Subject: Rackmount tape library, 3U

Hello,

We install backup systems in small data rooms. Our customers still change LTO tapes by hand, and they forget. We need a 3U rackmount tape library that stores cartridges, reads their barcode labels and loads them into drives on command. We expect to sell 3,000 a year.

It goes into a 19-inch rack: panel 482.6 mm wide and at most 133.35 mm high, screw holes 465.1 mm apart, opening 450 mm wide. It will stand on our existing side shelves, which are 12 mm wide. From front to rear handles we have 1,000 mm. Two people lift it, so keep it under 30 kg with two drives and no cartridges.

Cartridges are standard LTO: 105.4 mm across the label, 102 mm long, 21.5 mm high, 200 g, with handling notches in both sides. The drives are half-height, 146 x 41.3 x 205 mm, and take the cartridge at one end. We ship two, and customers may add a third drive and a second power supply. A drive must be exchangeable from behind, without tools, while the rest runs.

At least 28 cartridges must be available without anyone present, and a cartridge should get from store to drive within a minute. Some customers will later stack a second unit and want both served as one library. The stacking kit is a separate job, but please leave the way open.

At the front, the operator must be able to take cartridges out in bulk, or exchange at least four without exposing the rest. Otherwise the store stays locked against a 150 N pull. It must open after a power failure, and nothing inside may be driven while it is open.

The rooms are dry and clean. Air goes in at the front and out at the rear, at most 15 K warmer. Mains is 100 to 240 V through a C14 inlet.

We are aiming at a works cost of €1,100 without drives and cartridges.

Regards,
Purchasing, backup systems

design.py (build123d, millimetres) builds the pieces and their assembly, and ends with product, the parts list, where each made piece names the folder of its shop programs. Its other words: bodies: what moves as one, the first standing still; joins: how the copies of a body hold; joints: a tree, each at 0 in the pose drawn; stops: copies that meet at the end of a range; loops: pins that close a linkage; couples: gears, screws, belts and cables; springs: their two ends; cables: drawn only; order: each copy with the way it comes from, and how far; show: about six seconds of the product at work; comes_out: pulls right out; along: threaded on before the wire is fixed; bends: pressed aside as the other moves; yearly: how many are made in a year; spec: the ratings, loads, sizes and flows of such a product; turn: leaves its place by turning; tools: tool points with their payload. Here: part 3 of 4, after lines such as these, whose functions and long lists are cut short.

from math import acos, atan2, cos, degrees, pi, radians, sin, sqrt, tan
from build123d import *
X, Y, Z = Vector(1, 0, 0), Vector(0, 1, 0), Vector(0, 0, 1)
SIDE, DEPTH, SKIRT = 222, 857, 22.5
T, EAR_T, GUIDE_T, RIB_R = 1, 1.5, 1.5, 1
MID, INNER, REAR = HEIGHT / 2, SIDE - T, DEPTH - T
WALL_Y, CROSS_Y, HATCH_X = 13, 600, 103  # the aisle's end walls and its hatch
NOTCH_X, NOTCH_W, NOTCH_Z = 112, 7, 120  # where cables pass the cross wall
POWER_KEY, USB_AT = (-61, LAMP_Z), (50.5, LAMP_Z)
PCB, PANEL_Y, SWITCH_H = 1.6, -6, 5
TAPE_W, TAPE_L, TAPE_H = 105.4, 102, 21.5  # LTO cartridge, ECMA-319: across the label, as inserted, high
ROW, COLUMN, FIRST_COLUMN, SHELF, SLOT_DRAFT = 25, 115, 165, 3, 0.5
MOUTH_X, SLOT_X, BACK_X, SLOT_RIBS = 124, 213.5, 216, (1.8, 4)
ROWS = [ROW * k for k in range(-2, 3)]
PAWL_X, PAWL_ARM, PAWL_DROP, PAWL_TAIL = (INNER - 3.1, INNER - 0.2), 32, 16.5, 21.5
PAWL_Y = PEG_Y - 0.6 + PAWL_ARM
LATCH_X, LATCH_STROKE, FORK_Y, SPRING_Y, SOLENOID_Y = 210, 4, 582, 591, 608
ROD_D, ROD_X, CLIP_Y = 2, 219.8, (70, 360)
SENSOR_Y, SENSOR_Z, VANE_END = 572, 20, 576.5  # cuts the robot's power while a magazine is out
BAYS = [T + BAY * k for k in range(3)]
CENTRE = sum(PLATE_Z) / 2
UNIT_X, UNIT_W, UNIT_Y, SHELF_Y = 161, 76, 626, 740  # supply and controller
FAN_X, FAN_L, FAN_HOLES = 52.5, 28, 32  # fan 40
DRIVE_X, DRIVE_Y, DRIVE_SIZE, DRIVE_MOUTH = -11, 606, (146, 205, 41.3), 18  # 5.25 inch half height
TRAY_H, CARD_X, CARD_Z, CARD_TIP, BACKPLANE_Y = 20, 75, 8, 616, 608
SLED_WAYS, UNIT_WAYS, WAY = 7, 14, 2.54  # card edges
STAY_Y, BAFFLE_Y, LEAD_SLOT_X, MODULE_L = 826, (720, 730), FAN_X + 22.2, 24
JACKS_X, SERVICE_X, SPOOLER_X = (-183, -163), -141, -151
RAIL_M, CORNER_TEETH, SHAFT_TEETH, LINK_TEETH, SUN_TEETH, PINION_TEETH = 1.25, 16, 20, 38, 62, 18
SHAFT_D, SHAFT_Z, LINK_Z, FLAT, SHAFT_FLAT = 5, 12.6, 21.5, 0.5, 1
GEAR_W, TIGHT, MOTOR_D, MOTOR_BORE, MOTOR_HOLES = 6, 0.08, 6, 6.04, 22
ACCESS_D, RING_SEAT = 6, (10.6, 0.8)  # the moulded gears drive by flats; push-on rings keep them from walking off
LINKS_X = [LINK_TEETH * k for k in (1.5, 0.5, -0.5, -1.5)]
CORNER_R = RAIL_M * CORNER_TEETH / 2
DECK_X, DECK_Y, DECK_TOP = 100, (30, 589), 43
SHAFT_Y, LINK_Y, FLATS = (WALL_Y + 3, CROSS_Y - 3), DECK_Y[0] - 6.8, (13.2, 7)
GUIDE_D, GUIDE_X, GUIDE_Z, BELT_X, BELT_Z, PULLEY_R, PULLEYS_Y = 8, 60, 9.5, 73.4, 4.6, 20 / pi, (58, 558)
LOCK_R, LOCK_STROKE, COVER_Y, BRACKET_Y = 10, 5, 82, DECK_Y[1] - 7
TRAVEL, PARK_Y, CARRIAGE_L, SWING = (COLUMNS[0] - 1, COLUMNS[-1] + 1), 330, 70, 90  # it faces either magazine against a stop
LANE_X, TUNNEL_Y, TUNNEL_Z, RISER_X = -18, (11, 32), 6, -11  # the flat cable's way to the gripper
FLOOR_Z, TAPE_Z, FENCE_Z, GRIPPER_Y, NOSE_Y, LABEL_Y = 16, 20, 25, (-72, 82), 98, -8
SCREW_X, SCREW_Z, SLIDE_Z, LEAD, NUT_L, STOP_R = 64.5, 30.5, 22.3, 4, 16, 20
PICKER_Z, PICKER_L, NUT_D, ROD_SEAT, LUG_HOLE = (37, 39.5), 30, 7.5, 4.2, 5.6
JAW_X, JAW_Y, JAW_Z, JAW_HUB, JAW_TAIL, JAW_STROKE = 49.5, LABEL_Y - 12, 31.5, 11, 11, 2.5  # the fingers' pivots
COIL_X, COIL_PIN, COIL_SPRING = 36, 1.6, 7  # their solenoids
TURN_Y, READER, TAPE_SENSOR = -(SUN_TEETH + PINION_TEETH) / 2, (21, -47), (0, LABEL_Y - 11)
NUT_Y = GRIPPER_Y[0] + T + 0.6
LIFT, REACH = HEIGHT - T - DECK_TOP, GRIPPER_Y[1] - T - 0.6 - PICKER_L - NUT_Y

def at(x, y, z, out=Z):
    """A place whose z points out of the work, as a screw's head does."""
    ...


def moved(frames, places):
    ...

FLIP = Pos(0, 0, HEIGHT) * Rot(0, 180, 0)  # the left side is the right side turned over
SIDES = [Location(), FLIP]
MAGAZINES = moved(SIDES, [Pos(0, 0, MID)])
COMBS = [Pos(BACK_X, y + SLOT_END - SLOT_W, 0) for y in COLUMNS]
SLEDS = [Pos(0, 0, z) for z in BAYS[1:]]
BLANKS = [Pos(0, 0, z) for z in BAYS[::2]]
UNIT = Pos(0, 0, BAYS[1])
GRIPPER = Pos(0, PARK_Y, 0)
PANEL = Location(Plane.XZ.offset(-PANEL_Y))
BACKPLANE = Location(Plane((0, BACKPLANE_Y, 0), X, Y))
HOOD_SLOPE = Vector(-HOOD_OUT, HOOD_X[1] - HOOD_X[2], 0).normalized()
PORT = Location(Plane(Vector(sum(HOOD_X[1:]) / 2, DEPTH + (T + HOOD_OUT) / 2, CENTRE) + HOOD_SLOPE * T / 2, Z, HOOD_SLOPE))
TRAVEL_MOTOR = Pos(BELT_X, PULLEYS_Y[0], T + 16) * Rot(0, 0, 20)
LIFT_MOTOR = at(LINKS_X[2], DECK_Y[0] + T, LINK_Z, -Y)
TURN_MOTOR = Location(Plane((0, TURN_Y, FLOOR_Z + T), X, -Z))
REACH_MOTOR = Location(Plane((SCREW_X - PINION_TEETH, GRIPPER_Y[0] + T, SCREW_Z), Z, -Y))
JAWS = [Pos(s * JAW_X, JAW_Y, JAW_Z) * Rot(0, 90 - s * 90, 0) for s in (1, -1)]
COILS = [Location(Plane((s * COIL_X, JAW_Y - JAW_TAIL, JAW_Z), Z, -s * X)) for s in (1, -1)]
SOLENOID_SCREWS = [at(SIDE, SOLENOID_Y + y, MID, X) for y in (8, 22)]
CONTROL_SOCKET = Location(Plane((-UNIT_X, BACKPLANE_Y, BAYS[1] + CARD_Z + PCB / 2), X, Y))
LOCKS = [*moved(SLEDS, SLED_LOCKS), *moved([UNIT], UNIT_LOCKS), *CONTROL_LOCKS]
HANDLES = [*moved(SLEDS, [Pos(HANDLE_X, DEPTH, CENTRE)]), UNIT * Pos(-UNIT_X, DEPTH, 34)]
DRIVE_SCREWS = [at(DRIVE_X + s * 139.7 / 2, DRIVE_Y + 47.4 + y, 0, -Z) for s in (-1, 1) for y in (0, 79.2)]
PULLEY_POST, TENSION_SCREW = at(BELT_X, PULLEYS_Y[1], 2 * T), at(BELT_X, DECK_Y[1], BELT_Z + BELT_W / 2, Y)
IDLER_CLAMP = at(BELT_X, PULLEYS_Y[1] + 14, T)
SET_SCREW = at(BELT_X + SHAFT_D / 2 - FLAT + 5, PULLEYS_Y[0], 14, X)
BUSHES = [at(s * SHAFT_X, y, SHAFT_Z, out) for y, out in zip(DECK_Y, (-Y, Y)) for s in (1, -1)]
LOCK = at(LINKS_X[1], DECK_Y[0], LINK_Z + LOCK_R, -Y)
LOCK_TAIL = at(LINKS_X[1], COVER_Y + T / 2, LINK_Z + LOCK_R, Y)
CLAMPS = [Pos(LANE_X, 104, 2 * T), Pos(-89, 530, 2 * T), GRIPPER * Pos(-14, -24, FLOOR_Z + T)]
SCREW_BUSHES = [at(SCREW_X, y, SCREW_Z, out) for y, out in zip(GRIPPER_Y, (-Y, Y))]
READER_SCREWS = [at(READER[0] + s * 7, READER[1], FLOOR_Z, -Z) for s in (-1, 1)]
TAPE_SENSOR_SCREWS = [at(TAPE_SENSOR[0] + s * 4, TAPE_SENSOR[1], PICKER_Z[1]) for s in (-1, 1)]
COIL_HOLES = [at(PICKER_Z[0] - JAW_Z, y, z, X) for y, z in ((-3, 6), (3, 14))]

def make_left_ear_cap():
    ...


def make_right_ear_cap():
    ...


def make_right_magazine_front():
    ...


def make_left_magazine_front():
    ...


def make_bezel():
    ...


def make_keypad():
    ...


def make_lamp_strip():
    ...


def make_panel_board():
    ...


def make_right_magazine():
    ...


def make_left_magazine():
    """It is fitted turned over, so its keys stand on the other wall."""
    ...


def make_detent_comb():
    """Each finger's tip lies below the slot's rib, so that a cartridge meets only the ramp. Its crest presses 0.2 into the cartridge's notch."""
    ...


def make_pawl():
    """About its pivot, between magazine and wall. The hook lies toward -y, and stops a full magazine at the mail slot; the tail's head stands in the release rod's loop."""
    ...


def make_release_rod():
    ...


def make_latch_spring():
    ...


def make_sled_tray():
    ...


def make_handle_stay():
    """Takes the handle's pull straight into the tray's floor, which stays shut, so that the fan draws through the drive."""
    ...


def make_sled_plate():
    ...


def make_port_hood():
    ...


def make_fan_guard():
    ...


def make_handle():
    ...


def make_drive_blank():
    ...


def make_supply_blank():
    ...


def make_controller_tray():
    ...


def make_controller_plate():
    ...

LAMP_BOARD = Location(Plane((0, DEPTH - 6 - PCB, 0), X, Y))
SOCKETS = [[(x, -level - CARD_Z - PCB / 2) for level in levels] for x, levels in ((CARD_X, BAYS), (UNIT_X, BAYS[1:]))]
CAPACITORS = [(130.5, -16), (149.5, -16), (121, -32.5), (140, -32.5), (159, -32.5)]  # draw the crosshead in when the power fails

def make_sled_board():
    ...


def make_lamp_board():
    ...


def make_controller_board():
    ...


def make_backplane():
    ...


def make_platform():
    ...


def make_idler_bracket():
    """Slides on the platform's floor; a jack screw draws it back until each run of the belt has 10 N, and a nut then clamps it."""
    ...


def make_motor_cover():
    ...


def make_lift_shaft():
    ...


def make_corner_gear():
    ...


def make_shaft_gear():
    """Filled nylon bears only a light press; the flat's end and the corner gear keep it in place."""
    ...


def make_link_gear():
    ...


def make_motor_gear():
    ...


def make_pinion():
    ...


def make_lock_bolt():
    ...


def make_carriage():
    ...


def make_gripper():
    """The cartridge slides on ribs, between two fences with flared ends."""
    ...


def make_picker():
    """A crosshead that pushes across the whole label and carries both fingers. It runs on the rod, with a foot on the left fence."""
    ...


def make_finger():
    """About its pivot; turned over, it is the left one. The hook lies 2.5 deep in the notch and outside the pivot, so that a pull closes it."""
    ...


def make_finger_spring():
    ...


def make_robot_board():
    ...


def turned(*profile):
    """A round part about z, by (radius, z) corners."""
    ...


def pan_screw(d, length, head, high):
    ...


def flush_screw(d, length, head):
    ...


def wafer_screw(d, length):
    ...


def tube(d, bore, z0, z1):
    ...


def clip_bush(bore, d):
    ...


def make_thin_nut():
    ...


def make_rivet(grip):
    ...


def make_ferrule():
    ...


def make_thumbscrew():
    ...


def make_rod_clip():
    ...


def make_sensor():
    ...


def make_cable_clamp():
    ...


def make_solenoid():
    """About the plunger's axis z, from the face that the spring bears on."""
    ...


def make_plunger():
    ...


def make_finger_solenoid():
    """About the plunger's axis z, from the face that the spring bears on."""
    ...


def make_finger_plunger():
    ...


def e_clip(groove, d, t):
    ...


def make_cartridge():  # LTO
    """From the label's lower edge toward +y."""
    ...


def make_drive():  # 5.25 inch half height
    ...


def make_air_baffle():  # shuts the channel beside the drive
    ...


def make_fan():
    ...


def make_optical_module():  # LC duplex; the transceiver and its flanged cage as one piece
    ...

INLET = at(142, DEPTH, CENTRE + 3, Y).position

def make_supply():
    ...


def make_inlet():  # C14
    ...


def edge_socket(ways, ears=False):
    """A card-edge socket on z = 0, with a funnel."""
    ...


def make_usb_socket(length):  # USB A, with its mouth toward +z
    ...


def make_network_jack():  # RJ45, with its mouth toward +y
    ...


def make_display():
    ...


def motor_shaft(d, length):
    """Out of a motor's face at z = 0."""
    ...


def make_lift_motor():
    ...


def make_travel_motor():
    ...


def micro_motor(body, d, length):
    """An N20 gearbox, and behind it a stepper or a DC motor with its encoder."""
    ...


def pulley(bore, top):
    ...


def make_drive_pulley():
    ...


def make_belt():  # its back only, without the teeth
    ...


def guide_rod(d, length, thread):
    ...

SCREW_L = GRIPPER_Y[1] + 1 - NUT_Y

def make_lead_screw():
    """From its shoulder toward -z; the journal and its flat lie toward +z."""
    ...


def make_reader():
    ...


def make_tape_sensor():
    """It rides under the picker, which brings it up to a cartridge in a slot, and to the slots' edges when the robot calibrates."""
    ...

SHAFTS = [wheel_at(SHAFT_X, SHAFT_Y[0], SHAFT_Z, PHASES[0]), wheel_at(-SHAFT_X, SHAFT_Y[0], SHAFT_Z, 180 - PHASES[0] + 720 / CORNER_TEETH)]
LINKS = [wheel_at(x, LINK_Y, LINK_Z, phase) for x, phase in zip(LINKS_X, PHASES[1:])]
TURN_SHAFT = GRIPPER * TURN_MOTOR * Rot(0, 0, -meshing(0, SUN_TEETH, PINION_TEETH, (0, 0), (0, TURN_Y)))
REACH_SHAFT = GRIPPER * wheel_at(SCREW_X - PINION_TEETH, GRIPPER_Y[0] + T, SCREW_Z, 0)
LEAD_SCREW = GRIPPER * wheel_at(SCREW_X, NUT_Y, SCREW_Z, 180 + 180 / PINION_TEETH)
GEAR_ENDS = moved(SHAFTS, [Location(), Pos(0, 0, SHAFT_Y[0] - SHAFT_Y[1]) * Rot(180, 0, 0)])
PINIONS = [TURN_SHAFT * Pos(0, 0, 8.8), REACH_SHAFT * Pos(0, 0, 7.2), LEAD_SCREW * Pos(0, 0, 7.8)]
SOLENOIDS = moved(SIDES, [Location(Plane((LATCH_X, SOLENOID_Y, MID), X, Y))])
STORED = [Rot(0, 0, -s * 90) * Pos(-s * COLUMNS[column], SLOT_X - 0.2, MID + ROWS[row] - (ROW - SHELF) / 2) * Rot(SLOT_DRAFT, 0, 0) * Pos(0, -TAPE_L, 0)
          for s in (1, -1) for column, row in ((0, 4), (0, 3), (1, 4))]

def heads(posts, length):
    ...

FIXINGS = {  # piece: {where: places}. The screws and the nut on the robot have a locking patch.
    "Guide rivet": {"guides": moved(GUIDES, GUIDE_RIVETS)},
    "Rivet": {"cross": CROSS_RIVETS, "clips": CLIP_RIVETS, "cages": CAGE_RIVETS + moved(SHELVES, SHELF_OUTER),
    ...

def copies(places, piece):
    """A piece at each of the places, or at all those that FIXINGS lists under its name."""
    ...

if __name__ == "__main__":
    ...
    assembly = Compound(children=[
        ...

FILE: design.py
        Location() * make_right_ear_cap(),  # Right ear cap-1
        FLIP * make_left_ear_cap(),  # Left ear cap-1
        Location() * make_bezel(),  # Bezel-1

        Location() * make_keypad(),  # Keypad-1
        Location() * make_lamp_strip(),  # Lamp strip-1
        Location() * make_display(),  # Display-1
        PANEL * Pos(0, 0, -PCB) * make_panel_board(),  # Panel board-1
        PANEL * Pos(*USB_AT) * make_usb_socket(10),  # USB socket-1
        MAGAZINES[0] * make_right_magazine(),  # Right magazine-1
        MAGAZINES[1] * make_left_magazine(),  # Left magazine-1
        Location() * make_right_magazine_front(),  # Right magazine front-1

        Location() * make_left_magazine_front(),  # Left magazine front-1
        *copies(moved(MAGAZINES, COMBS), make_detent_comb()),  # Detent comb
        *copies([*STORED, GRIPPER * Pos(0, LABEL_Y, TAPE_Z)], make_cartridge()),  # Cartridge
        *copies(moved(SIDES, [Pos(0, PAWL_Y, MID - PAWL_DROP)]), make_pawl()),  # Pawl
        *copies(MAGAZINES, make_release_rod()),  # Release rod
        *copies(moved(MAGAZINES, [Pos(0, y, 0) for y in CLIP_Y]), make_rod_clip()),  # Rod clip
        *copies(SOLENOIDS, make_solenoid()),  # Solenoid
        *copies(SOLENOIDS, make_plunger()),  # Plunger
        *copies(heads(SOLENOIDS, SPRING_Y - SOLENOID_Y), make_latch_spring()),  # Latch spring
        *copies(heads(SOLENOIDS, SPRING_Y - SOLENOID_Y - 0.7), e_clip(6, 12, 0.7)),  # Spring clip
        *copies(SIDES, make_sensor()),  # Magazine sensor
        BACKPLANE * make_backplane(),  # Backplane-1
        *copies([BACKPLANE * Pos(*p, PCB) for p in SOCKETS[0]], edge_socket(SLED_WAYS)),  # Sled socket
        *copies([BACKPLANE * Pos(*p, PCB) for p in SOCKETS[1]], edge_socket(UNIT_WAYS)),  # Supply socket
        *copies([BACKPLANE * Pos(*p, PCB) for p in CAPACITORS], turned((0, 0), (9, 0), (9, 40), (0, 40))),  # Capacitor
        CONTROL_SOCKET * edge_socket(UNIT_WAYS, ears=True),  # Controller socket-1
        *copies(SLEDS, make_sled_tray()),  # Sled tray
        *copies(SLEDS, make_sled_plate()),  # Sled plate
        *copies(SLEDS, make_handle_stay()),  # Handle stay
        *copies(SLEDS, make_drive()),  # Drive
        *copies(SLEDS, make_air_baffle()),  # Air baffle
        *copies(heads(SLEDS, CARD_Z), make_sled_board()),  # Sled board
        *copies(moved(SLEDS, [LAMP_BOARD]), make_lamp_board()),  # Lamp board
        *copies(SLEDS, make_port_hood()),  # Port hood
        *copies(moved(SLEDS, [PORT]), make_optical_module()),  # Optical module
        *copies(moved(SLEDS, [at(FAN_X, DEPTH, CENTRE, Y)]), make_fan()),  # Fan
        *copies(moved(SLEDS, [at(FAN_X, DEPTH + FAN_L, CENTRE, Y)]), make_fan_guard()),  # Fan guard
        *copies(HANDLES, make_handle()),  # Handle
        BLANKS[0] * make_drive_blank(),  # Drive blank-1
        *copies(BLANKS, make_supply_blank()),  # Supply blank
        UNIT * make_supply(),  # Supply-1
        UNIT * Pos(INLET) * make_inlet(),  # Inlet-1
        UNIT * make_controller_tray(),  # Controller tray-1
        Location() * make_controller_plate(),  # Controller plate-1
        UNIT * Pos(0, 0, CARD_Z) * make_controller_board(),  # Controller board-1
        *copies([UNIT * Pos(x, DEPTH, CARD_Z + PCB) for x in JACKS_X], make_network_jack()),  # Network jack
        UNIT * Location(Plane((SERVICE_X, DEPTH - 14, CARD_Z + PCB + 2.85), -X, Y)) * make_usb_socket(14),  # Service socket-1
        Location() * make_platform(),  # Platform-1
        Location() * make_motor_cover(),  # Motor cover-1
        *copies(SHAFTS, make_lift_shaft()),  # Lift shaft
        *copies(GEAR_ENDS, make_corner_gear()),  # Corner gear
        *copies(GEAR_ENDS, tube(10, SHAFT_D - 0.2, -RING_SEAT[1], 0)),  # Gear ring
        *copies(heads(SHAFTS, GEAR_W - FLATS[0]), make_shaft_gear()),  # Shaft gear
        *copies(LINKS[:2] + LINKS[3:], make_link_gear()),  # Link gear
        LINKS[2] * make_motor_gear(),  # Motor gear-1
        LIFT_MOTOR * make_lift_motor(),  # Lift motor-1
        LINKS[2] * Pos(0, 0, LINK_Y - DECK_Y[0] - T) * motor_shaft(MOTOR_D, 8),  # Lift motor shaft-1
        Pos(LOCK.position) * make_lock_bolt(),  # Lock bolt-1
        LOCK_TAIL * clip_bush(4.8, 7),  # Lock grommet-1
        Pos(0, 0, T + 16) * make_robot_board(),  # Robot board-1
        TRAVEL_MOTOR * make_travel_motor(),  # Travel motor-1
        Pos(TRAVEL_MOTOR.position) * Rot(180, 0, 0) * motor_shaft(SHAFT_D, 14),  # Travel motor shaft-1
        Location() * make_drive_pulley(),  # Drive pulley-1
        SET_SCREW * turned((0, -5), (1.15, -5), (1.5, -4.64), (1.5, 0), (0, 0)),  # Set screw-1
        Location() * make_idler_bracket(),  # Idler bracket-1
        TENSION_SCREW * flush_screw(3, 12, 4.7),  # Tension screw-1
        *copies([PULLEY_POST, IDLER_CLAMP], turned((0, 0), (1.5, 0), (1.5, 11.64), (1.15, 12), (0, 12))),  # Idler stud
        PULLEY_POST * tube(5, 3.05, T, 10),  # Idler sleeve-1
        *copies([PULLEY_POST * Pos(0, 0, 10), IDLER_CLAMP * Pos(0, 0, 2 * T)], make_thin_nut()),  # Idler nut
        Pos(BELT_X, PULLEYS_Y[1], 0) * pulley(5.1, 11.8),  # End pulley-1
        *copies(CLAMPS, make_cable_clamp()),  # Cable clamp
        Location() * make_belt(),  # Belt-1
        *copies([at(s * GUIDE_X, DECK_Y[0] + T, GUIDE_Z, Y) for s in (-1, 1)], guide_rod(GUIDE_D, DECK_Y[1] - DECK_Y[0] - 2 * T, 3)),  # Guide rod
        GRIPPER * make_carriage(),  # Carriage-1
        GRIPPER * make_gripper(),  # Gripper-1
        GRIPPER * make_picker(),  # Picker-1
        *copies(moved([GRIPPER], JAWS), make_finger()),  # Finger
        *copies(moved([GRIPPER], COILS), make_finger_solenoid()),  # Finger solenoid
        *copies(moved([GRIPPER], COILS), make_finger_plunger()),  # Finger plunger
        *copies(heads(moved([GRIPPER], COILS), -COIL_SPRING), make_finger_spring()),  # Finger spring
        *copies(heads(moved([GRIPPER], COILS), -COIL_SPRING - 0.6), e_clip(3.2, 7, 0.6)),  # Finger clip
        GRIPPER * make_reader(),  # Reader-1
        GRIPPER * make_tape_sensor(),  # Tape sensor-1
        GRIPPER * at(SCREW_X, GRIPPER_Y[0] + T, SLIDE_Z, Y) * guide_rod(4, GRIPPER_Y[1] - GRIPPER_Y[0] - 2 * T, 2),  # Picker rod-1
        LEAD_SCREW * make_lead_screw(),  # Lead screw-1
        GRIPPER * at(SCREW_X, NUT_Y, SCREW_Z, Y) * tube(NUT_D + 0.05, 5, 0, NUT_L),  # Lead nut-1
        GRIPPER * SCREW_BUSHES[0] * clip_bush(3.1, 5),  # Journal bush-1
        LEAD_SCREW * Pos(0, 0, 2.3) * e_clip(2.3, 6, 0.6),  # Screw clip-1
        GRIPPER * TURN_MOTOR * micro_motor(9, 15, 20),  # Turn motor-1
        TURN_SHAFT * motor_shaft(3, 10),  # Turn motor shaft-1
        GRIPPER * REACH_MOTOR * micro_motor(24, 12, 32),  # Reach motor-1
        REACH_SHAFT * motor_shaft(3, 10),  # Reach motor shaft-1
        *copies(PINIONS, make_pinion()),  # Pinion
        *copies(PINIONS, tube(8, 2.8, 0, 0.8)),  # Pinion ring
        *copies("Shaft bush", clip_bush(5.1, 7)),  # Shaft bush
        *copies("Rivet", make_rivet(2 * T)),  # Rivet
        *copies("Guide rivet", make_rivet(T + GUIDE_T)),  # Guide rivet
        *copies("Wall screw", flush_screw(3, 5, 4.7)),  # Wall screw
        *copies("Pawl screw", wafer_screw(3, 3)),  # Pawl screw
        *copies("Wafer screw", wafer_screw(2.2, 6.5)),  # Wafer screw
        *copies("Solenoid screw", pan_screw(2, 5, 4, 1.6)),  # Solenoid screw
        *copies("Flush screw", flush_screw(3, 4, 4.7)),  # Flush screw
        *copies("Cap screw", flush_screw(2.2, 8, 3.9)),  # Cap screw
        *copies("Pan screw", pan_screw(3, 4, 5.6, 2.4)),  # Pan screw
        *copies("Board screw", pan_screw(3, 6, 5.6, 2.4)),  # Board screw
        *copies("Sensor screw", pan_screw(3, 12, 5.6, 2.4)),  # Sensor screw
        *copies("Fan screw", pan_screw(3, 32, 5.6, 2.4)),  # Fan screw
        *copies("Handle screw", pan_screw(4, 8, 8, 3.1)),  # Handle screw
        *copies("M2 screw", pan_screw(2, 4, 4, 1.6)),  # M2 screw
        *copies("Motor screw", pan_screw(1.6, 3, 3.2, 1.3)),  # Motor screw
        *copies("Boss screw", pan_screw(2.9, 9.5, 5.5, 2.4)),  # Boss screw
        *copies("Small screw", pan_screw(2.2, 6.5, 4.2, 1.8)),  # Small screw
        *copies("Ferrule", make_ferrule()),  # Ferrule
        *copies(LOCKS, make_thumbscrew()),  # Thumbscrew
        *copies("Standoff 6", tube(4.2, 3, 0, 6)),  # Standoff 6
        *copies("Standoff 8", tube(4.2, 3, 0, 8)),  # Standoff 8
        *copies("Standoff 10", tube(4.2, 3, 0, 10)),  # Standoff 10
        *copies("Standoff 3", tube(4.2, 3, 0, 3)),  # Standoff 3
        *copies("Standoff 16", tube(4.2, 3, 0, 16)),  # Standoff 16
    ])


# ---- The product

def named(piece, *numbers):
    return [f"{piece}-{n}" for n in numbers]


def numbered(piece, *wheres):
    rows = [(where, place) for where, places in FIXINGS[piece].items() for place in places]
    return {f"{piece}-{n}": place for n, (where, place) in enumerate(rows, 1) if where in wheres}


def fixings(*wheres):
    return [name for piece in FIXINGS for name in numbered(piece, *wheres)]


def put(names, way=None, travel=40, **more):
    return {"put": [names] if isinstance(names, str) else names, **({"from": list(way), "travel": travel} if way else {}), **more}


def fit(piece, *wheres):
    """Fasteners go in along their own axes; standoffs from the sheet's far face."""
    ways, far = {}, -1 if piece.startswith("Standoff") else 1
    for name, place in numbered(piece, *wheres).items():
        ways.setdefault(tuple(round(far * c, 4) for c in place.z_axis.direction), []).append(name)
    return [put(names, way, 34 if piece == "Fan screw" else 17 if far < 0 or piece == "Sensor screw" else 11) for way, names in ways.items()]


def captive(where):
    return [put([ferrule, ferrule.replace("Ferrule", "Thumbscrew")], Y) for ferrule in numbered("Ferrule", where)]


def group(name, steps, way=None, travel=40, **more):
    return [{"group": name, "steps": steps}, put("@" + name, way, travel, **more)]


def pressed(piece, where, into, how="press"):
    return [[name, into, how] for name in numbered(piece, where)]


def made(material, finish, *names, **more):
    return {name: {"folder": name.lower().replace(" ", "_"), "material": material, "finish": finish, **more} for name in names}


def bought(name, finish, material, grams, **more):
    return {"bought": name, "finish": finish, "material": material, "grams": grams, **more}


def thread(d, pitch, start, end, male=False):
    return {"male": male, "d": d, "pitch": pitch, "from": list(start), "to": list(end)}


def tapped(places, d, pitch, span):
    return [thread(d, pitch, *[(place * Pos(0, 0, z)).position for z in span]) for place in places]


def hinge(name, on, place, axis, **more):
    return {"name": name, "type": "hinge", "on": on, "moves": name, "at": list(place.position), "axis": list(axis), **more}


def slide(name, on, point, axis, span, **more):
    return {"name": name, "type": "slide", "on": on, "moves": name, "at": list(point), "axis": list(axis), "range": list(span), **more}


def couple(follows, drive, ratio, *between, **more):
    return {"follows": follows, "drive": drive, "ratio": ratio, "between": list(between), **more}


def stop(joint, value, *between):
    return {"joint": joint, "at": value, "between": list(between)}


STEEL, GREY, BLACK = "galvanised steel DX51D", "#55575a plastic", "black plastic"
HANDS = [("right", 1, 1), ("left", 2, -1)]
UNITS = [("sled 1", 0, BAYS[1]), ("sled 2", 0, BAYS[2]), ("supply", UNIT_X, BAYS[1]), ("controller", -UNIT_X, BAYS[1])]
UNDONE = 5 * 360
LIFT_RATIO = radians(CORNER_R) * LINK_TEETH / SHAFT_TEETH  # mm a degree of each motor
TRAVEL_RATIO, REACH_RATIO, TURN_RATIO = radians(PULLEY_R), LEAD / 360, PINION_TEETH / SUN_TEETH
LIFT_MOTOR_NAME = "DC gear motor 32 mm 12 V 6 W 30 rpm 1 N m with encoder"
TRAVEL_MOTOR_NAME = "stepper motor 36 mm round 12 V 4 W 0.1 N m with encoder"
TURN_MOTOR_NAME = "geared stepper motor 15 mm 12 V 2 W 0.06 N m with encoder"
REACH_MOTOR_NAME = "DC gear motor 12 mm 12 V 3 W 270 rpm 0.04 N m with encoder"
IDLER_NAME = "GT2 idler pulley, 20 teeth, with bearings, bore 3"
SOLENOID_NAME = "pull solenoid 12 V 6 W, 8 N at 4 mm"
COIL_NAME = "pull solenoid 12 V 3 W, 2.5 N at 2.5 mm, with clevis and pin"
SUPPLY_NAME = "hot-swap power supply 100-240 V to 12 V 300 W and 12 V 2 A standby, fused, with C14 inlet and fan 40 mm 3 W 12 CFM"

def sled_steps(k):
    n = k + 1
    return group(f"sled {n}", [
        put(f"Sled tray-{n}"), *fit("Standoff 8", f"card {k}"),
        *group(f"plate {n}", [
            put(f"Sled plate-{n}"), *fit("Standoff 6", f"lamps {k}"), *captive(f"locks {k}"), put(f"Lamp board-{n}", -Y), *fit("Board screw", f"lamps {k}"),
            *group(f"hood {n}", [put(f"Port hood-{n}"), put(f"Optical module-{n}", -HOOD_SLOPE, 14), *fit("M2 screw", f"port {k}")], Y),
            *fit("Rivet", f"hood {k}")], Z, 50),
        *fit("Rivet", f"plate {k}"), *fit("Pan screw", f"plate {k}"), put(f"Handle stay-{n}", Z, 50), *fit("Flush screw", f"stay {k}"),
        put(f"Handle-{n}", Y), *fit("Handle screw", f"handle {k}"),
        put(f"Fan-{n}", Y), put(f"Fan guard-{n}", Y), *fit("Fan screw", f"fan {k}"),
        put(f"Sled board-{n}", Z), *fit("Board screw", f"card {k}"), put(f"Drive-{n}", Z), *fit("Flush screw", f"drive {k}"),
        put(f"Air baffle-{n}", Z)], Y, 270)


def latch_steps(n, s):
    return group(f"latch {n}", [
        put([f"Solenoid-{n}", f"Plunger-{n}"]), put(f"Latch spring-{n}", -Y), put(f"Spring clip-{n}", -s * Z),
        put(f"Release rod-{n}", s * X, 20)], path=[[-s * 15, 0, 0], [0, -660, 0]])


def magazine_steps(n, s):
    side = "Right" if s > 0 else "Left"
    return group(f"magazine {n}", [
        put(f"{side} magazine-1"), put(named("Detent comb", *range(4 * n - 3, 4 * n + 1)), s * X), *fit("Wafer screw", f"combs {n - 1}"),
        put(f"{side} magazine front-1", -Y), *fit("Boss screw", f"front {n - 1}"),
        put(named("Cartridge", *range(3 * n - 2, 3 * n + 1)), -s * X, 110)], -Y, VANE_END + 10)


def finger_steps(n, s):
    return group(f"finger {n}", [put([f"Finger solenoid-{n}", f"Finger plunger-{n}"]), put(f"Finger spring-{n}", s * X), put(f"Finger clip-{n}", -s * Y),
                                 put(f"Finger-{n}", Y)], -Z)


PICKER_STEPS = [put("Picker-1"), put("Lead nut-1", -Y), *finger_steps(1, 1), *finger_steps(2, -1), put("Tape sensor-1", -Z),
                *fit("Solenoid screw", "coils", "tape sensor"), *fit("Wafer screw", "fingers"), put("Picker rod-1", Y, 160)]
GRIPPER_STEPS = [
    put("Gripper-1"), *fit("Standoff 10", "pivot"), *fit("Standoff 6", "stop"), put("Journal bush-1", -Y), *fit("Shaft bush", "screw"),
    put(["Turn motor-1", "Turn motor shaft-1"], Z), put(["Reach motor-1", "Reach motor shaft-1"], Y, 15), *fit("Motor screw", "motors"),
    put(["Reader-1", "Cable clamp-3"], Z), *fit("M2 screw", "reader"), *group("picker", PICKER_STEPS, Z), *fit("M2 screw", "slide"),
    put("Lead screw-1", Y, 170), put("Screw clip-1", Z), put("Pinion-1", -Z), put("Pinion ring-1", -Z), put("Pinion-2", -Y), put("Pinion-3", -Y),
    put(named("Pinion ring", 2, 3), -Y),
    put("Carriage-1", -Z), *fit("Pan screw", "pivot"), put(named("Guide rod", 1, 2), Y, 350)]

ROBOT_STEPS = [
    put("Platform-1"), *fit("Standoff 16", "platform"), *fit("Standoff 8", "links"), put("Idler stud-2", -Z), *fit("Shaft bush", "lift"), put(named("Cable clamp", 1, 2), Z),
    put("Lock bolt-1", Y), put(["Lift motor-1", "Lift motor shaft-1"], Y), *fit("Flush screw", "lift"),
    *group("idler", [put("Idler bracket-1"), put("Idler stud-1", -Z), put(["End pulley-1", "Idler sleeve-1"], Z), put("Idler nut-1", Z)], Z), put("Tension screw-1", Y),
    put("Drive pulley-1", Z), put("Belt-1", in_place="wound"), *group("carriage", GRIPPER_STEPS, Z, 60), *fit("Flush screw", "rods"),
    put(["Travel motor-1", "Travel motor shaft-1"], Z), put("Set screw-1", X, 11), put(named("Lift shaft", 1, 2), -Y, 600),
    put("Robot board-1", path=[[0, 0, 2], [0, 15, 0], [0, 0, 40]]), *fit("Board screw", "platform"), put("Idler nut-2", Z),
    *[put(gear, -Y) for gear in ["Motor gear-1", *named("Link gear", 1, 2, 3)]], *fit("Pan screw", "links"), put(named("Shaft gear", 1, 2), -Y),
    *[put(named(piece, n, n + 2), way) for n, way in ((1, -Y), (2, Y)) for piece in ("Corner gear", "Gear ring")],
    *group("cover", [put("Motor cover-1"), put("Lock grommet-1", Y)], path=[[0, 12, 0], [0, 0, 40]]), *fit("Pan screw", "cover"), put("Cartridge-7", Z)]


def pose(level=TAPE_Z, y=PARK_Y, turn=0):
    """The motors' angles that bring the cartridge's underside to a level and the gripper to a place in the aisle."""
    return {"lift motor": (level - TAPE_Z) / LIFT_RATIO, "travel motor": (y - PARK_Y) / TRAVEL_RATIO, "turn motor": turn / TURN_RATIO}


def cable(d, *stretches, finish="black rubber"):
    """Each stretch is a body and the points at which the cable lies on it."""
    points = [(body, Vector(p)) for body, *places in stretches for p in places]
    ways = [(points[min(k + 1, len(points) - 1)][1] - points[max(k - 1, 0)][1]).normalized() for k in range(len(points))]
    return {"d": d, "finish": finish, "through": [[body, list(p), list(way)] for (body, p), way in zip(points, ways)]}


def leads(*stretches, d=1):
    """A red and a black wire, side by side."""
    return [cable(d, *[(body, *[Vector(p) + Vector(s, s, s * (d > 0.5)) * 0.4 * d for p in places]) for body, *places in stretches], finish=f"{colour} rubber")
            for s, colour in ((1, "red"), (-1, "black"))]


def through(clamp, way, lane=0):
    return [clamp.position + (lane, 0, 2.5) + way * step for step in (-7, 0, 7)]


def to_the_left(x, bay, dy=0, dz=0):
    """Over the backplane's edge, and along the cross wall on the web under a bay's window, clear of the drive's air inlet."""
    y, z = (CROSS_Y + T + DRIVE_Y) / 2 + dy, BAYS[bay] + 3 + dz
    return [(x, 619, 114), (x, 614, 121.5), (x, 605, 121), (x, y, 114), (x, y, z + 10), (x - 12, y, z), (60, y, z), (50, y, z), (-50, y, z), (-100, y, z)]


def sled_cables(body, level):
    rear, top = DRIVE_Y + DRIVE_SIZE[1], CARD_Z + PCB
    on_sled = lambda *points: (body, *[Vector(p) + Z * level for p in points])
    return [*leads(on_sled((CARD_X, 794, top + 7), (CARD_X, 794, 22), (70, 810, 26), (58, 820, 25), (48, 816, 22), (48, rear, 22))),
            *leads(on_sled((72, 811, top + 3.6), (72, 811, 18), (LEAD_SLOT_X, 835, 23), *[(LEAD_SLOT_X, DEPTH + dy, CENTRE + 3) for dy in (-6, 4, 20)],
                           (FAN_X + 20, DEPTH + FAN_L - 2, CENTRE))),
            cable(2, on_sled((72, 803, top + 3.6), (72, 803, 24), (66, 816, 34), (40, 822, 32), (30, 817, 28), (30, rear, 28))),
            cable(2, on_sled((CARD_X, 820, top + 3.6), (CARD_X, 820, 20), (60, 830, 33), (-70, 834, 31), (-84, 838, 29), (-86, 843.1, 29))),
            *leads(on_sled((-45, rear, 25), (-45, 819, 25), (-24, 838, CENTRE), (-21, 852, CENTRE), (PORT * Pos(0, 0, -MODULE_L)).position))]


def to_the_gripper(lane, *ends):
    """Two ways of the flat cable. It is taped to the floor, rolls in a loop behind the carriage, coils round the hub and comes up beside the pivot."""
    x, floor, loop = LANE_X + lane, 2 * T + 0.3, (PARK_Y + TRAVEL[1]) / 2 + 45
    parked = lambda *points: [Vector(p) + Y * PARK_Y for p in points]
    coil = [((15 - k / 4) * cos(k * pi / 4), (15 - k / 4) * sin(k * pi / 4), 10.5 + 0.8 * lane) for k in range(4, 20)]
    return leads(("lift", (lane - 60, 77, PLUG_Z - 2.6), (lane - 60, 84, 18), (x - 10, 89, 8), *through(CLAMPS[0], Y, lane), (x, 120, floor), (x, 130, floor),
                  (x, loop - 10, floor), (x, loop, floor), (x, loop + 5.5, 8), (x, loop, 13.5)),
                 ("travel", *parked((x, 44, 12), (x, 35, 6.5), (x, 30, 4.6), (x, 14, 4.6), (x, 9, 7), *coil)),
                 ("turn", *parked((RISER_X, lane, 13.5), (RISER_X, lane, 18), (lane - 14, -10, 18.5)), *through(CLAMPS[2], -Y, lane)),
                 *[(body, *parked(*points)) for body, *points in ends], d=0.4)


PLUG_Y, PLUG_Z = BACKPLANE_Y + PCB + 5.7, T + 16 + PCB + 3.6
PLEATS = [(-12, -40, 24), (-12, -66, 33), (-44, -62, 33), (-12, -56, 33), (-44, -50, 33), (-12, -44, 33)]  # pay out as the picker reaches
GRIPPER_LEADS = [[("turn", *PLEATS), ("reach", (-11, -33, 33), (-11, -23, 33), (TAPE_SENSOR[0] - 7, TAPE_SENSOR[1], 33))],
                 *[[("turn", *PLEATS), ("reach", *way, (s * (COIL_X - 20.5), JAW_Y - JAW_TAIL + 3, JAW_Z))] for s, way in ((-1, [(-11, -34, 33)]), (1, [(-11, -32, 33), (0, -27, 33)]))],
                 [("turn", (-12, -36, 24), (-7.5, TURN_Y, 30))],
                 [("turn", (-11, -50, 21), (0, -54, 21), (READER[0] - 10.5, READER[1] - 4, 22))],
                 [("turn", (-11, -52, 19), (10, -60, 20), (32, -58, 24), (SCREW_X - PINION_TEETH - 6, -46, SCREW_Z))]]
CABLES = [
    cable(1, ("frame", (58, PANEL_Y + PCB + 3.6, 44), (58, 4, 44), (64, 6, 66), (68, 6, 98), (90, 6, 108), (102, 7, 117), (105, 13, 119), (106, 22, 126), (108, 32, 129.4), (108, 40, 129.4),
              (108, 560, 129.4), (108, 570, 129.4), (NOTCH_X, 595, 123.5), (NOTCH_X, 610, 123.5), (114, 622, 108), (110, 623, 72), (105, 620, 64), (105, PLUG_Y, 64))),
    cable(4, ("frame", (113, PLUG_Y, 101), (113, 618, 101), *to_the_left(99, 1), (-140, 604, 50), (-UNIT_X, 604, 52), CONTROL_SOCKET.position)),
    cable(3, ("frame", (107, PLUG_Y, 86), (107, 619, 86), (95, 620, 98), *to_the_left(95, 2, 0, 2), (-108, 605, 114), (-NOTCH_X, 604, 123.5), (-NOTCH_X, 594, 123.5),
                (-124, 587, 110), (-124, 586, MID + 34), (SPOOLER_X + 40, 585, MID + 30), (-107, 582, MID + 26)),
          ("lift", (-106, 576, 24), (-99, 566, 17), (-91, 545, 5), *through(CLAMPS[1], -Y), (-93, 120, 4), (-93, 110, 5), (-95, 84, 21), (-96, 60, 27), (-87, 38.5, 28),
           (-87, 38.5, PLUG_Z))),
    *leads(("frame", (151, PLUG_Y, 78), (151, 620, 78), (128, 623, 88), *to_the_left(92.5, 2, -1.2, -2), (-180, 606, 84), (-194, 618, MID), (9 - LATCH_X, 618, MID))),
    *leads(("frame", (131, PLUG_Y, 78), (131, 620, 76), (160, 620, 68), (192, 618, MID), (LATCH_X - 9, 618, MID))),
    *leads(("frame", (152, PLUG_Y, 86), (152, 620, 86), (126, 622, 92), *to_the_left(92.5, 2, 1.2, -2), (-178, 605, 70), (-190, 604, MID - 4), (-192, 594, MID - 6),
            (-202, 590, MID - SENSOR_Z), (13 - SIDE, SENSOR_Y + 18, MID - SENSOR_Z))),
    *leads(("frame", (132, PLUG_Y, 86), (132, 621, 84), (165, 621, 82), (190, 612, MID + 6), (192, 594, MID + 6), (202, 590, MID + SENSOR_Z),
            (SIDE - 13, SENSOR_Y + 18, MID + SENSOR_Z))),
    *leads(("lift", (-45, 65, PLUG_Z), (-45, 65, 27), (-38, 66, 26), (LINKS_X[2] - 14, 66, LINK_Z))),
    *leads(("lift", (-88, 75.8, PLUG_Z), (-88, 75, 30), (-45, 71, 37.2), (5, 70, 37.2), (26, 68, 37), (48, 58, 30), (BELT_X - 18, 58, 30))),
    *[wire for k, ends in enumerate(GRIPPER_LEADS) for wire in to_the_gripper(1.6 * k - 4, *ends)],
    *sled_cables("sled 1", BAYS[1]), *sled_cables("sled 2", BAYS[2]),
]
SEATED = SLOT_X - TAPE_L - 0.3 - LABEL_Y
DRIVE_STAND, DRAWN_IN = 480, 18  # the drive draws in the last of a cartridge itself
LOADED = DRIVE_Y - DRAWN_IN - DRIVE_STAND - LABEL_Y
OPEN = {f"{side} plunger": JAW_STROKE for side, n, s in HANDS}
SLOT_LEVEL, DRIVE_LEVEL = MID + ROWS[3] - (ROW - SHELF) / 2 + 0.25, BAYS[2] + T + DRIVE_MOUTH

product = {
    "name": "3U rack LTO tape library",
    "yearly": 3000,
    "pieces": {
        **made(STEEL, "zinc steel", "Chassis", "Ear", "Magazine guide", "Front wall", "Cross wall", "Supply cage", "Controller cage", "Shelf", "Top cover",
               "Bottom cover", "Lid", "Sled tray", "Sled plate", "Port hood", "Fan guard", "Drive blank", "Supply blank", "Controller tray",
               "Controller plate", "Handle stay", "Platform", "Idler bracket", "Gripper"),
        **made("steel DC01", "black paint", "Motor cover"),
        **made("PC-ABS V0", GREY, "Bezel", "Right ear cap", "Left ear cap", "Right magazine front", "Left magazine front"),
        **made("PC-ABS V0", BLACK, "Right magazine", "Left magazine"),
        **made("silicone", "#45474a rubber", "Keypad"),
        **made("PC", "#17191c plastic", "Lamp strip"),
        **made("acetal (POM)", "#ece8da plastic", "Corner gear", "Link gear", "Pinion"),
        **made("free-cutting steel 11SMnPb30", "blackened steel", "Motor gear"),
        **made("acetal (POM)", BLACK, "Carriage", "Cover catch"),
        **made("PA6-GF30", "#2f6fc4 plastic", "Lock bolt"),
        **made("PA6-GF30", BLACK, "Gear rail", "Shaft gear", "Picker", "Finger"),
        **made("sintered steel", "blackened steel", "Pawl"),
        **made("stainless spring steel 301", "stainless steel", "Detent comb", flexible=True),
        **made("spring steel", "steel", "Latch spring", "Finger spring"),
        **made("stainless steel 304", "stainless steel", "Release rod", "Handle"),
        **made("stainless steel 303", "stainless steel", "Lift shaft"),
        **made("FR4", "green", "Panel board", "Backplane", "Sled board", "Lamp board", "Controller board", "Robot board"),
        # The supply's case is earthed through its inlet, and the chassis through the supply's plate and screws; all else runs on 12 V or less.
        "Cartridge": bought("LTO cartridge", "#3c4f73 plastic", "PC", 200, prop=True),
        "Drive": bought("LTO tape drive, half height, fibre channel, 12 V 27 W", "steel", "steel", 1600, threads=tapped(DRIVE_SCREWS, 3, 0.5, (-T, -5.5))),
        "Supply": bought(SUPPLY_NAME, "zinc steel", "steel", 950),
        "Inlet": bought(SUPPLY_NAME, BLACK, "PBT-GF30 V0", 12),
        "Fan": bought("fan 40 x 28 12 V 4 W 18 CFM 220 Pa", BLACK, "PBT-GF30 V0", 48),
        "Display": bought("LCD module 4.3 inch with backlight, 3.3 V 0.5 W", "#a9ad9c plastic", "glass", 55),
        "Spooler": bought("spring-return flat cable reel, 8 ways, 2.4 m", BLACK, "ABS", 140),
        "Magazine sensor": bought("slotted photo sensor, slot 5, holes 19 apart, 12 V 0.2 W", BLACK, "PBT-GF30 V0", 4),
        "Reader": bought("barcode reader module 3.3 V 0.4 W", BLACK, "PC", 6, threads=tapped(READER_SCREWS, 2, 0.4, (-T, -5.5))),
        "Tape sensor": bought("reflective photo sensor, range 5 to 50 mm, 3.3 V 0.1 W", BLACK, "PC", 2,
                              threads=tapped(TAPE_SENSOR_SCREWS, 2, 0.4, (PICKER_Z[0] - PICKER_Z[1], -6))),
        "Air baffle": bought("self-adhesive foam block 10 thick, flame-retardant", "black rubber", "foam", 0.3),
        "Optical module": bought("8 Gb/s fibre channel optical transceiver, LC duplex, in a flanged cage with flexible lead, 3.3 V 0.8 W", "nickel", "zinc", 16,
                                 threads=tapped([Pos(s * 9.5, 0, 0) for s in (-1, 1)], 2, 0.4, (-T, -T - 2.5))),
        "USB socket": bought("USB A socket, upright", "nickel", "brass", 2),
        "Service socket": bought("USB A socket, right-angle, with shell pegs", "nickel", "brass", 2),
        "Network jack": bought("RJ45 jack with magnetics, shielded", "nickel", "PBT-GF30 V0", 5),
        "Sled socket": bought("card-edge socket 2 x 7 ways, 3 A a way", BLACK, "PBT-GF30 V0", 4),
        "Supply socket": bought("card-edge socket 2 x 14 ways, 3 A a way", BLACK, "PBT-GF30 V0", 7),
        "Capacitor": bought("double-layer capacitor 50 F 2.7 V, 18 x 40", BLACK, "aluminium", 13),
        "Controller socket": bought("wired card-edge socket 2 x 14 ways with ears", BLACK, "PBT-GF30 V0", 9),
        "Solenoid": bought(SOLENOID_NAME, "zinc steel", "steel", 55,
                           threads=tapped([at(INNER - LATCH_X, 0, p.position.Y - SOLENOID_Y, X) for p in SOLENOID_SCREWS], 3, 0.5, (0, -4.5))),
        "Plunger": bought(SOLENOID_NAME, "nickel", "steel", 18),
        "Finger solenoid": bought(COIL_NAME, "zinc steel", "steel", 11, threads=tapped(COIL_HOLES, 2, 0.4, (0, -3.5))),
        "Finger plunger": bought(COIL_NAME, "nickel", "steel", 3),
        "Lift motor": bought(LIFT_MOTOR_NAME, "steel", "steel", 150, threads=tapped([Pos(s * MOTOR_HOLES / 2, 0, 0) for s in (-1, 1)], 3, 0.5, (0, -5))),
        "Lift motor shaft": bought(LIFT_MOTOR_NAME, "steel", "steel", 1.7),
        "Travel motor": bought(TRAVEL_MOTOR_NAME, "blackened steel", "steel", 90),
        "Travel motor shaft": bought(TRAVEL_MOTOR_NAME, "steel", "steel", 3),
        **{f"{job} motor": bought(name, "brass", "steel", 14, threads=tapped([Pos(s * 4.5, 0, 0) for s in (-1, 1)], 1.6, 0.35, (0, -3)))
           for job, name in (("Turn", TURN_MOTOR_NAME), ("Reach", REACH_MOTOR_NAME))},
        "Turn motor shaft": bought(TURN_MOTOR_NAME, "steel", "steel", 0.7),
        "Reach motor shaft": bought(REACH_MOTOR_NAME, "steel", "steel", 0.7),
        "Belt": bought("GT2 toothed belt 6 x 1040, endless", "black rubber", "rubber", 8),
        "Drive pulley": bought("GT2 pulley, 20 teeth, bore 5", "aluminium", "aluminium", 5, threads=tapped([SET_SCREW], 3, 0.5, (0.8, -4.8))),
        "End pulley": bought(IDLER_NAME, "aluminium", "aluminium", 3),
        "Idler sleeve": bought(IDLER_NAME, "steel", "steel", 0.9),
        "Guide rod": bought("hardened ground shaft 8 x 557, ends tapped M3", "chrome", "steel", 219,
                            threads=[thread(3, 0.5, Z * end, Z * abs(end - 8)) for end in (0, DECK_Y[1] - DECK_Y[0] - 2 * T)]),
        "Picker rod": bought("hardened ground shaft 4 x 152, ends tapped M2", "chrome", "steel", 14,
                             threads=[thread(2, 0.4, Z * end, Z * abs(end - 8)) for end in (0, GRIPPER_Y[1] - GRIPPER_Y[0] - 2 * T)]),
        "Lead screw": bought("lead screw Tr5 x 4 P2 with machined ends", "stainless steel", "stainless steel", 20, threads=[thread(5, 2, Z * -0.05, Z * (2.6 - SCREW_L), True)]),
        "Lead nut": bought("knurled lead nut Tr5 x 4 P2", "brass", "brass", 3, threads=[thread(5, 2, Z * 0, Z * NUT_L)]),
        "Shaft bush": bought("clip bearing 5 x 7 for 1 mm sheet", "#d9d2b0 plastic", "acetal", 0.2, flexible=True),
        "Journal bush": bought("clip bearing 3 x 5 for 1 mm sheet", "#d9d2b0 plastic", "acetal", 0.1, flexible=True),
        "Lock grommet": bought("grommet 4.8 x 7", "black rubber", "rubber", 0.1),
        "Cable grommet": bought("open grommet for a notch of 7 in 1 mm sheet", "black rubber", "rubber", 0.4),
        "Cable clamp": bought("adhesive clamp for flat cable 14 wide", "white plastic", "PA6", 0.4),
        "Gear ring": bought("push-on retaining clip 5", "blackened steel", "spring steel", 0.2, flexible=True),
        "Pinion ring": bought("push-on retaining clip 3", "blackened steel", "spring steel", 0.15, flexible=True),
        "Rod clip": bought("nylon cable clip 2.4", "white plastic", "PA6", 0.3),
        "Rack screw": bought("captive panel screw M5, self-clinching", "zinc steel", "steel", 7),
        "Thumbscrew": bought("captive thumbscrew M3, self-clinching", "#3f86d6 plastic", "steel", 4, threads=[thread(3, 0.5, Z * 0, Z * -3.2, True)]),
        "Ferrule": bought("captive thumbscrew M3, self-clinching", "zinc steel", "steel", 3),
        **{name: bought(f"countersunk chassis screw M3x{n}, undercut head 4.7", "zinc steel", "steel", grams, threads=[thread(3, 0.5, Z * -0.85, Z * -n, True)])
           for name, n, grams in (("Flush screw", 4, 0.3), ("Wall screw", 5, 0.35), ("Tension screw", 12, 0.7))},
        "Pawl screw": bought("wafer-head screw M3x3", "zinc steel", "steel", 0.3, threads=[thread(3, 0.5, Z * 0, Z * -3, True)]),
        "Wafer screw": bought("wafer-head thread-forming screw 2.2x6.5", "zinc steel", "steel", 0.35, threads=[thread(2.2, -1, Z * 0, Z * -6.5, True)]),
        "Cap screw": bought("countersunk thread-forming screw 2.2x8", "zinc steel", "steel", 0.2, threads=[thread(2.2, -1, Z * -0.85, Z * -8, True)]),
        **{name: {"bought": size} for name, size in {
            "Rivet": "RIVET 3x2", "Pan screw": "ISO7045 M3x4", "Fan screw": "ISO7045 M3x32", "Handle screw": "ISO7045 M4x8", "M2 screw": "ISO7045 M2x4",
            "Motor screw": "ISO7045 M1.6x3", "Boss screw": "TAPPING 2.9x9.5", "Small screw": "TAPPING 2.2x6.5", "Spring clip": "DIN6799 6",
            "Screw clip": "DIN6799 2.3", "Board screw": "ISO7045 M3x6", "Sensor screw": "ISO7045 M3x12", "Set screw": "ISO4026 M3x5",
            "Idler stud": "STUD M3x12", "Idler nut": "ISO4035 M3", "Guide rivet": "RIVET 3x2.5", "Solenoid screw": "ISO7045 M2x5", "Finger clip": "DIN6799 3.2",
            **{f"Standoff {n}": f"STANDOFF M3x{n}" for n in (3, 6, 8, 10, 16)}}.items()},
    },

    "bodies": {
        "frame": ["Chassis-1"],
        **{f"{side} magazine": [f"{side.title()} magazine-1", f"{side.title()} magazine front-1", *named("Detent comb", *range(4 * n - 3, 4 * n + 1)),
                                *named("Cartridge", *range(3 * n - 2, 3 * n + 1)), *fixings(f"combs {n - 1}", f"front {n - 1}")] for side, n, s in HANDS},
        **{f"{side} release": [f"Release rod-{n}", f"Plunger-{n}", f"Spring clip-{n}"] for side, n, s in HANDS},
        **{f"{side} pawl": [f"Pawl-{n}"] for side, n, s in HANDS},
        **{f"sled {k + 1}": [*[f"{piece}-{k + 1}" for piece in ("Sled tray", "Sled plate", "Drive", "Sled board", "Lamp board", "Port hood", "Optical module",
                                                              "Fan", "Fan guard", "Handle", "Handle stay", "Air baffle")],
                             *fixings(*[f"{where} {k}" for where in ("plate", "hood", "drive", "card", "lamps", "fan", "handle", "stay", "port", "locks")])] for k in (0, 1)},
        **{f"thumbscrew {n}": [f"Thumbscrew-{n}"] for n in range(1, len(LOCKS) + 1)},
        "supply": ["Supply-1", "Inlet-1", *fixings("supply")],
        "controller": ["Controller tray-1", "Controller plate-1", "Controller board-1", "Handle-3", "Service socket-1", *named("Network jack", 1, 2),
                       *fixings("controller")],
        "lift": ["Platform-1", "Motor cover-1", "Lift motor-1", "Lock grommet-1", "Robot board-1", "Travel motor-1", "Belt-1", *named("Guide rod", 1, 2),
                 "Idler bracket-1", *named("Idler stud", 1, 2), "Idler sleeve-1", *named("Idler nut", 1, 2), "Tension screw-1", *named("Cable clamp", 1, 2),
                 *fixings("lift", "rods", "links", "platform", "cover")],
        "lift motor": ["Lift motor shaft-1", "Motor gear-1"],
        **{f"link {n}": [f"Link gear-{n}"] for n in (1, 2, 3)},
        **{f"{side} shaft": [f"Lift shaft-{n}", f"Shaft gear-{n}", *named("Corner gear", 2 * n - 1, 2 * n), *named("Gear ring", 2 * n - 1, 2 * n)]
           for side, n, s in HANDS},
        "lock": ["Lock bolt-1"],
        "travel motor": ["Travel motor shaft-1", "Drive pulley-1", "Set screw-1"],
        "end pulley": ["End pulley-1"],
        "travel": ["Carriage-1"],
        "turn": ["Gripper-1", "Reader-1", "Picker rod-1", "Journal bush-1", "Turn motor-1", "Reach motor-1", "Cable clamp-3",
                 *fixings("pivot", "stop", "slide", "reader", "motors", "screw")],
        "turn motor": ["Turn motor shaft-1", "Pinion-1", "Pinion ring-1"],
        "reach motor": ["Reach motor shaft-1", "Pinion-2", "Pinion ring-2"],
        "lead screw": ["Lead screw-1", "Screw clip-1", "Pinion-3", "Pinion ring-3"],
        "reach": ["Picker-1", "Lead nut-1", "Tape sensor-1", *named("Finger solenoid", 1, 2), *fixings("coils", "tape sensor", "fingers")],
        **{f"{side} plunger": [f"Finger plunger-{n}", f"Finger clip-{n}"] for side, n, s in HANDS},
        **{f"{side} finger": [f"Finger-{n}"] for side, n, s in HANDS},
        "tape": ["Cartridge-7"],
    },

    "joins": [
        *pressed("Standoff 3", "pawls", "Chassis-1"), *pressed("Standoff 6", "sensors", "Chassis-1"), *pressed("Standoff 8", "backplane", "Cross wall-1"),
        *pressed("Standoff 8", "controller", "Controller tray-1"), *pressed("Standoff 8", "links", "Platform-1"),
        *pressed("Standoff 16", "platform", "Platform-1"), ["Idler stud-1", "Idler bracket-1", "press"], ["Idler stud-2", "Platform-1", "press"],
        *pressed("Standoff 10", "pivot", "Gripper-1"), *pressed("Standoff 6", "stop", "Gripper-1"),
        *[join for k in (0, 1) for join in pressed("Standoff 8", f"card {k}", f"Sled tray-{k + 1}") + pressed("Standoff 6", f"lamps {k}", f"Sled plate-{k + 1}")
          + pressed("Ferrule", f"locks {k}", f"Sled plate-{k + 1}")],
        *pressed("Ferrule", "supply", "Supply-1"), *pressed("Ferrule", "controller", "Controller plate-1"),
        *[[f"Rack screw-{n}", f"Ear-{n}", "press"] for n in (1, 2)],
        *pressed("Shaft bush", "lift", "Platform-1", "snap"), *pressed("Shaft bush", "screw", "Gripper-1", "snap"),
        ["Journal bush-1", "Gripper-1", "snap"], ["Lock grommet-1", "Motor cover-1", "snap"],
        *[[f"Cable clamp-{n}", base, "glue"] for n, base in enumerate(("Platform-1", "Platform-1", "Gripper-1"), 1)],
        *[[f"{cover} cover-1", f"Cover catch-{n}", "snap"] for cover in ("Top", "Bottom") for n in (1, 2)],
        *[[part, "Backplane-1", "solder"] for part in named("Sled socket", 1, 2, 3) + named("Supply socket", 1, 2) + named("Capacitor", 1, 2, 3, 4, 5)],
        *[[socket, "Controller board-1", "solder"] for socket in named("Network jack", 1, 2) + ["Service socket-1"]],
        ["USB socket-1", "Panel board-1", "solder"], ["Display-1", "Panel board-1", "glue"], *[[f"Air baffle-{n}", f"Drive-{n}", "glue"] for n in (1, 2)],
        *[[gear, f"Lift shaft-{n}", "press"] for n in (1, 2) for gear in [f"Shaft gear-{n}", *named("Corner gear", 2 * n - 1, 2 * n)]],
        ["Motor gear-1", "Lift motor shaft-1", "glue"], ["Lead nut-1", "Picker-1", "press"],
        *[[f"Gear ring-{n}", f"Lift shaft-{(n + 1) // 2}", "clamp"] for n in (1, 2, 3, 4)],
        *[[f"{piece}-{n}", shaft, how] for n, shaft in enumerate(("Turn motor shaft-1", "Reach motor shaft-1", "Lead screw-1"), 1)
          for piece, how in (("Pinion", "press"), ("Pinion ring", "clamp"))],
        *[[f"Cartridge-{n}", "Left magazine-1" if n > 3 else "Right magazine-1", "rests"] for n in range(1, 7)],
    ],
    "joints": [
        # A short pull of the solenoid lets the right magazine out as far as its mail slot; held, it lets either come right out.
        *[joint for side, n, s in HANDS for joint in (
            slide(f"{side} release", "frame", (s * LATCH_X, FORK_Y, MID), Y, (0, LATCH_STROKE)),
            hinge(f"{side} pawl", "frame", Pos(s * ROD_X, PAWL_Y, MID - s * PAWL_DROP), -s * X),
            slide(f"{side} magazine", "frame", (s * UNIT_X, 0, MID), -Y, (0, VANE_END + 5), comes_out=True, after={f"{side} release": LATCH_STROKE}))],
        *[slide(name, "frame", (x, DEPTH, level + CENTRE), Y, (0, DEPTH - DRIVE_Y + 5), comes_out=True, after={f"thumbscrew {2 * k + n}": UNDONE for n in (1, 2)})
          for k, (name, x, level) in enumerate(UNITS)],
        *[{**hinge(f"thumbscrew {k + 1}", "frame", place, Y), "type": "screw", "pitch": 0.5, "range": [0, UNDONE], "comes_out": True}
          for k, place in enumerate(LOCKS)],
        # The powered motor or the lock bolt holds the lift; without either it sinks on its gearbox's drag to the bottom cover, where it also parks.
        slide("lift", "frame", (0, PARK_Y, T), Z, (0, LIFT)),
        hinge("lift motor", "lift", LINKS[2], -Y, range=[0, LIFT / LIFT_RATIO]),
        *[hinge(f"link {n}", "lift", place, -Y) for n, place in enumerate(LINKS[:2] + LINKS[3:], 1)],
        *[hinge(f"{side} shaft", "lift", SHAFTS[n - 1], -Y) for side, n, s in HANDS],
        slide("lock", "lift", LOCK.position, -Y, (0, LOCK_STROKE), holds_by=["Lock grommet-1", "Lock bolt-1"]),
        hinge("travel motor", "lift", TRAVEL_MOTOR, -Z, range=[(y - PARK_Y) / TRAVEL_RATIO for y in TRAVEL]),
        hinge("end pulley", "lift", PULLEY_POST, -Z),
        slide("travel", "lift", (0, PARK_Y, GUIDE_Z), Y, [y - PARK_Y for y in TRAVEL]),
        # The controller turns the gripper only between y = 200 and 480, where its corners clear the cover and the rails, and facing the drives goes no further back.
        hinge("turn", "travel", GRIPPER, Z, range=[-SWING, SWING]),
        hinge("turn motor", "turn", TURN_SHAFT, Z, range=[-SWING / TURN_RATIO, SWING / TURN_RATIO]),
        hinge("reach motor", "turn", REACH_SHAFT, Y, range=[0, REACH / REACH_RATIO]),
        hinge("lead screw", "turn", LEAD_SCREW, Y),
        slide("reach", "turn", LEAD_SCREW.position, Y, (0, REACH)),
        # The springs shut the fingers in both notches; the solenoids open them to come up to a cartridge and to leave it.
        *[joint for side, n, s in HANDS for joint in (slide(f"{side} plunger", "reach", (GRIPPER * COILS[n - 1]).position, -s * X, (0, JAW_STROKE)),
                                                      hinge(f"{side} finger", "reach", GRIPPER * JAWS[n - 1], -s * Z))],
        slide("tape", "reach", (0, PARK_Y, TAPE_Z), Y, (0, LOADED + DRAWN_IN), comes_out=True, after=OPEN),
    ],
    "stops": [
        stop("lift", 0, "Platform-1", "Bottom cover-1"), stop("lift", LIFT, "Platform-1", "Top cover-1"),
        *[stop("travel", y - PARK_Y, "Carriage-1", "Platform-1") for y in TRAVEL],
        *[stop("turn", s * SWING, *fixings("stop"), "Carriage-1") for s in (-1, 1)],
        stop("reach", 0, "Lead nut-1", "Journal bush-1"), stop("reach", REACH, "Picker-1", *fixings("screw")), stop("tape", 0, "Cartridge-7", "Picker-1"),
        *[stop(f"{side} plunger", end, f"Finger plunger-{n}", f"Finger solenoid-{n}") for side, n, s in HANDS for end in (0, JAW_STROKE)],
        stop("lock", 0, "Lock bolt-1", "Motor cover-1"), stop("lock", LOCK_STROKE, "Lock bolt-1", f"Shaft bush-{len(BUSHES) + 1}"),
        *[stop(f"{side} release", end, f"Plunger-{n}", f"Solenoid-{n}") for side, n, s in HANDS for end in (0, LATCH_STROKE)],
        *[stop(f"{side} magazine", 0, f"{side.title()} magazine front-1", "Chassis-1") for side, n, s in HANDS],
    ],
    "loops": [{"type": "slot", "between": bodies, "at": list(pin), "axis": list(axis), "along": list(along)} for side, n, s in HANDS for bodies, pin, axis, along in (
        ([f"{side} release", f"{side} pawl"], (s * ROD_X, PAWL_Y, MID + s * (PAWL_TAIL - PAWL_DROP)), X, Z),
        ([f"{side} finger", f"{side} plunger"], (s * JAW_X, PARK_Y + JAW_Y - JAW_TAIL, JAW_Z), Z, Y))],
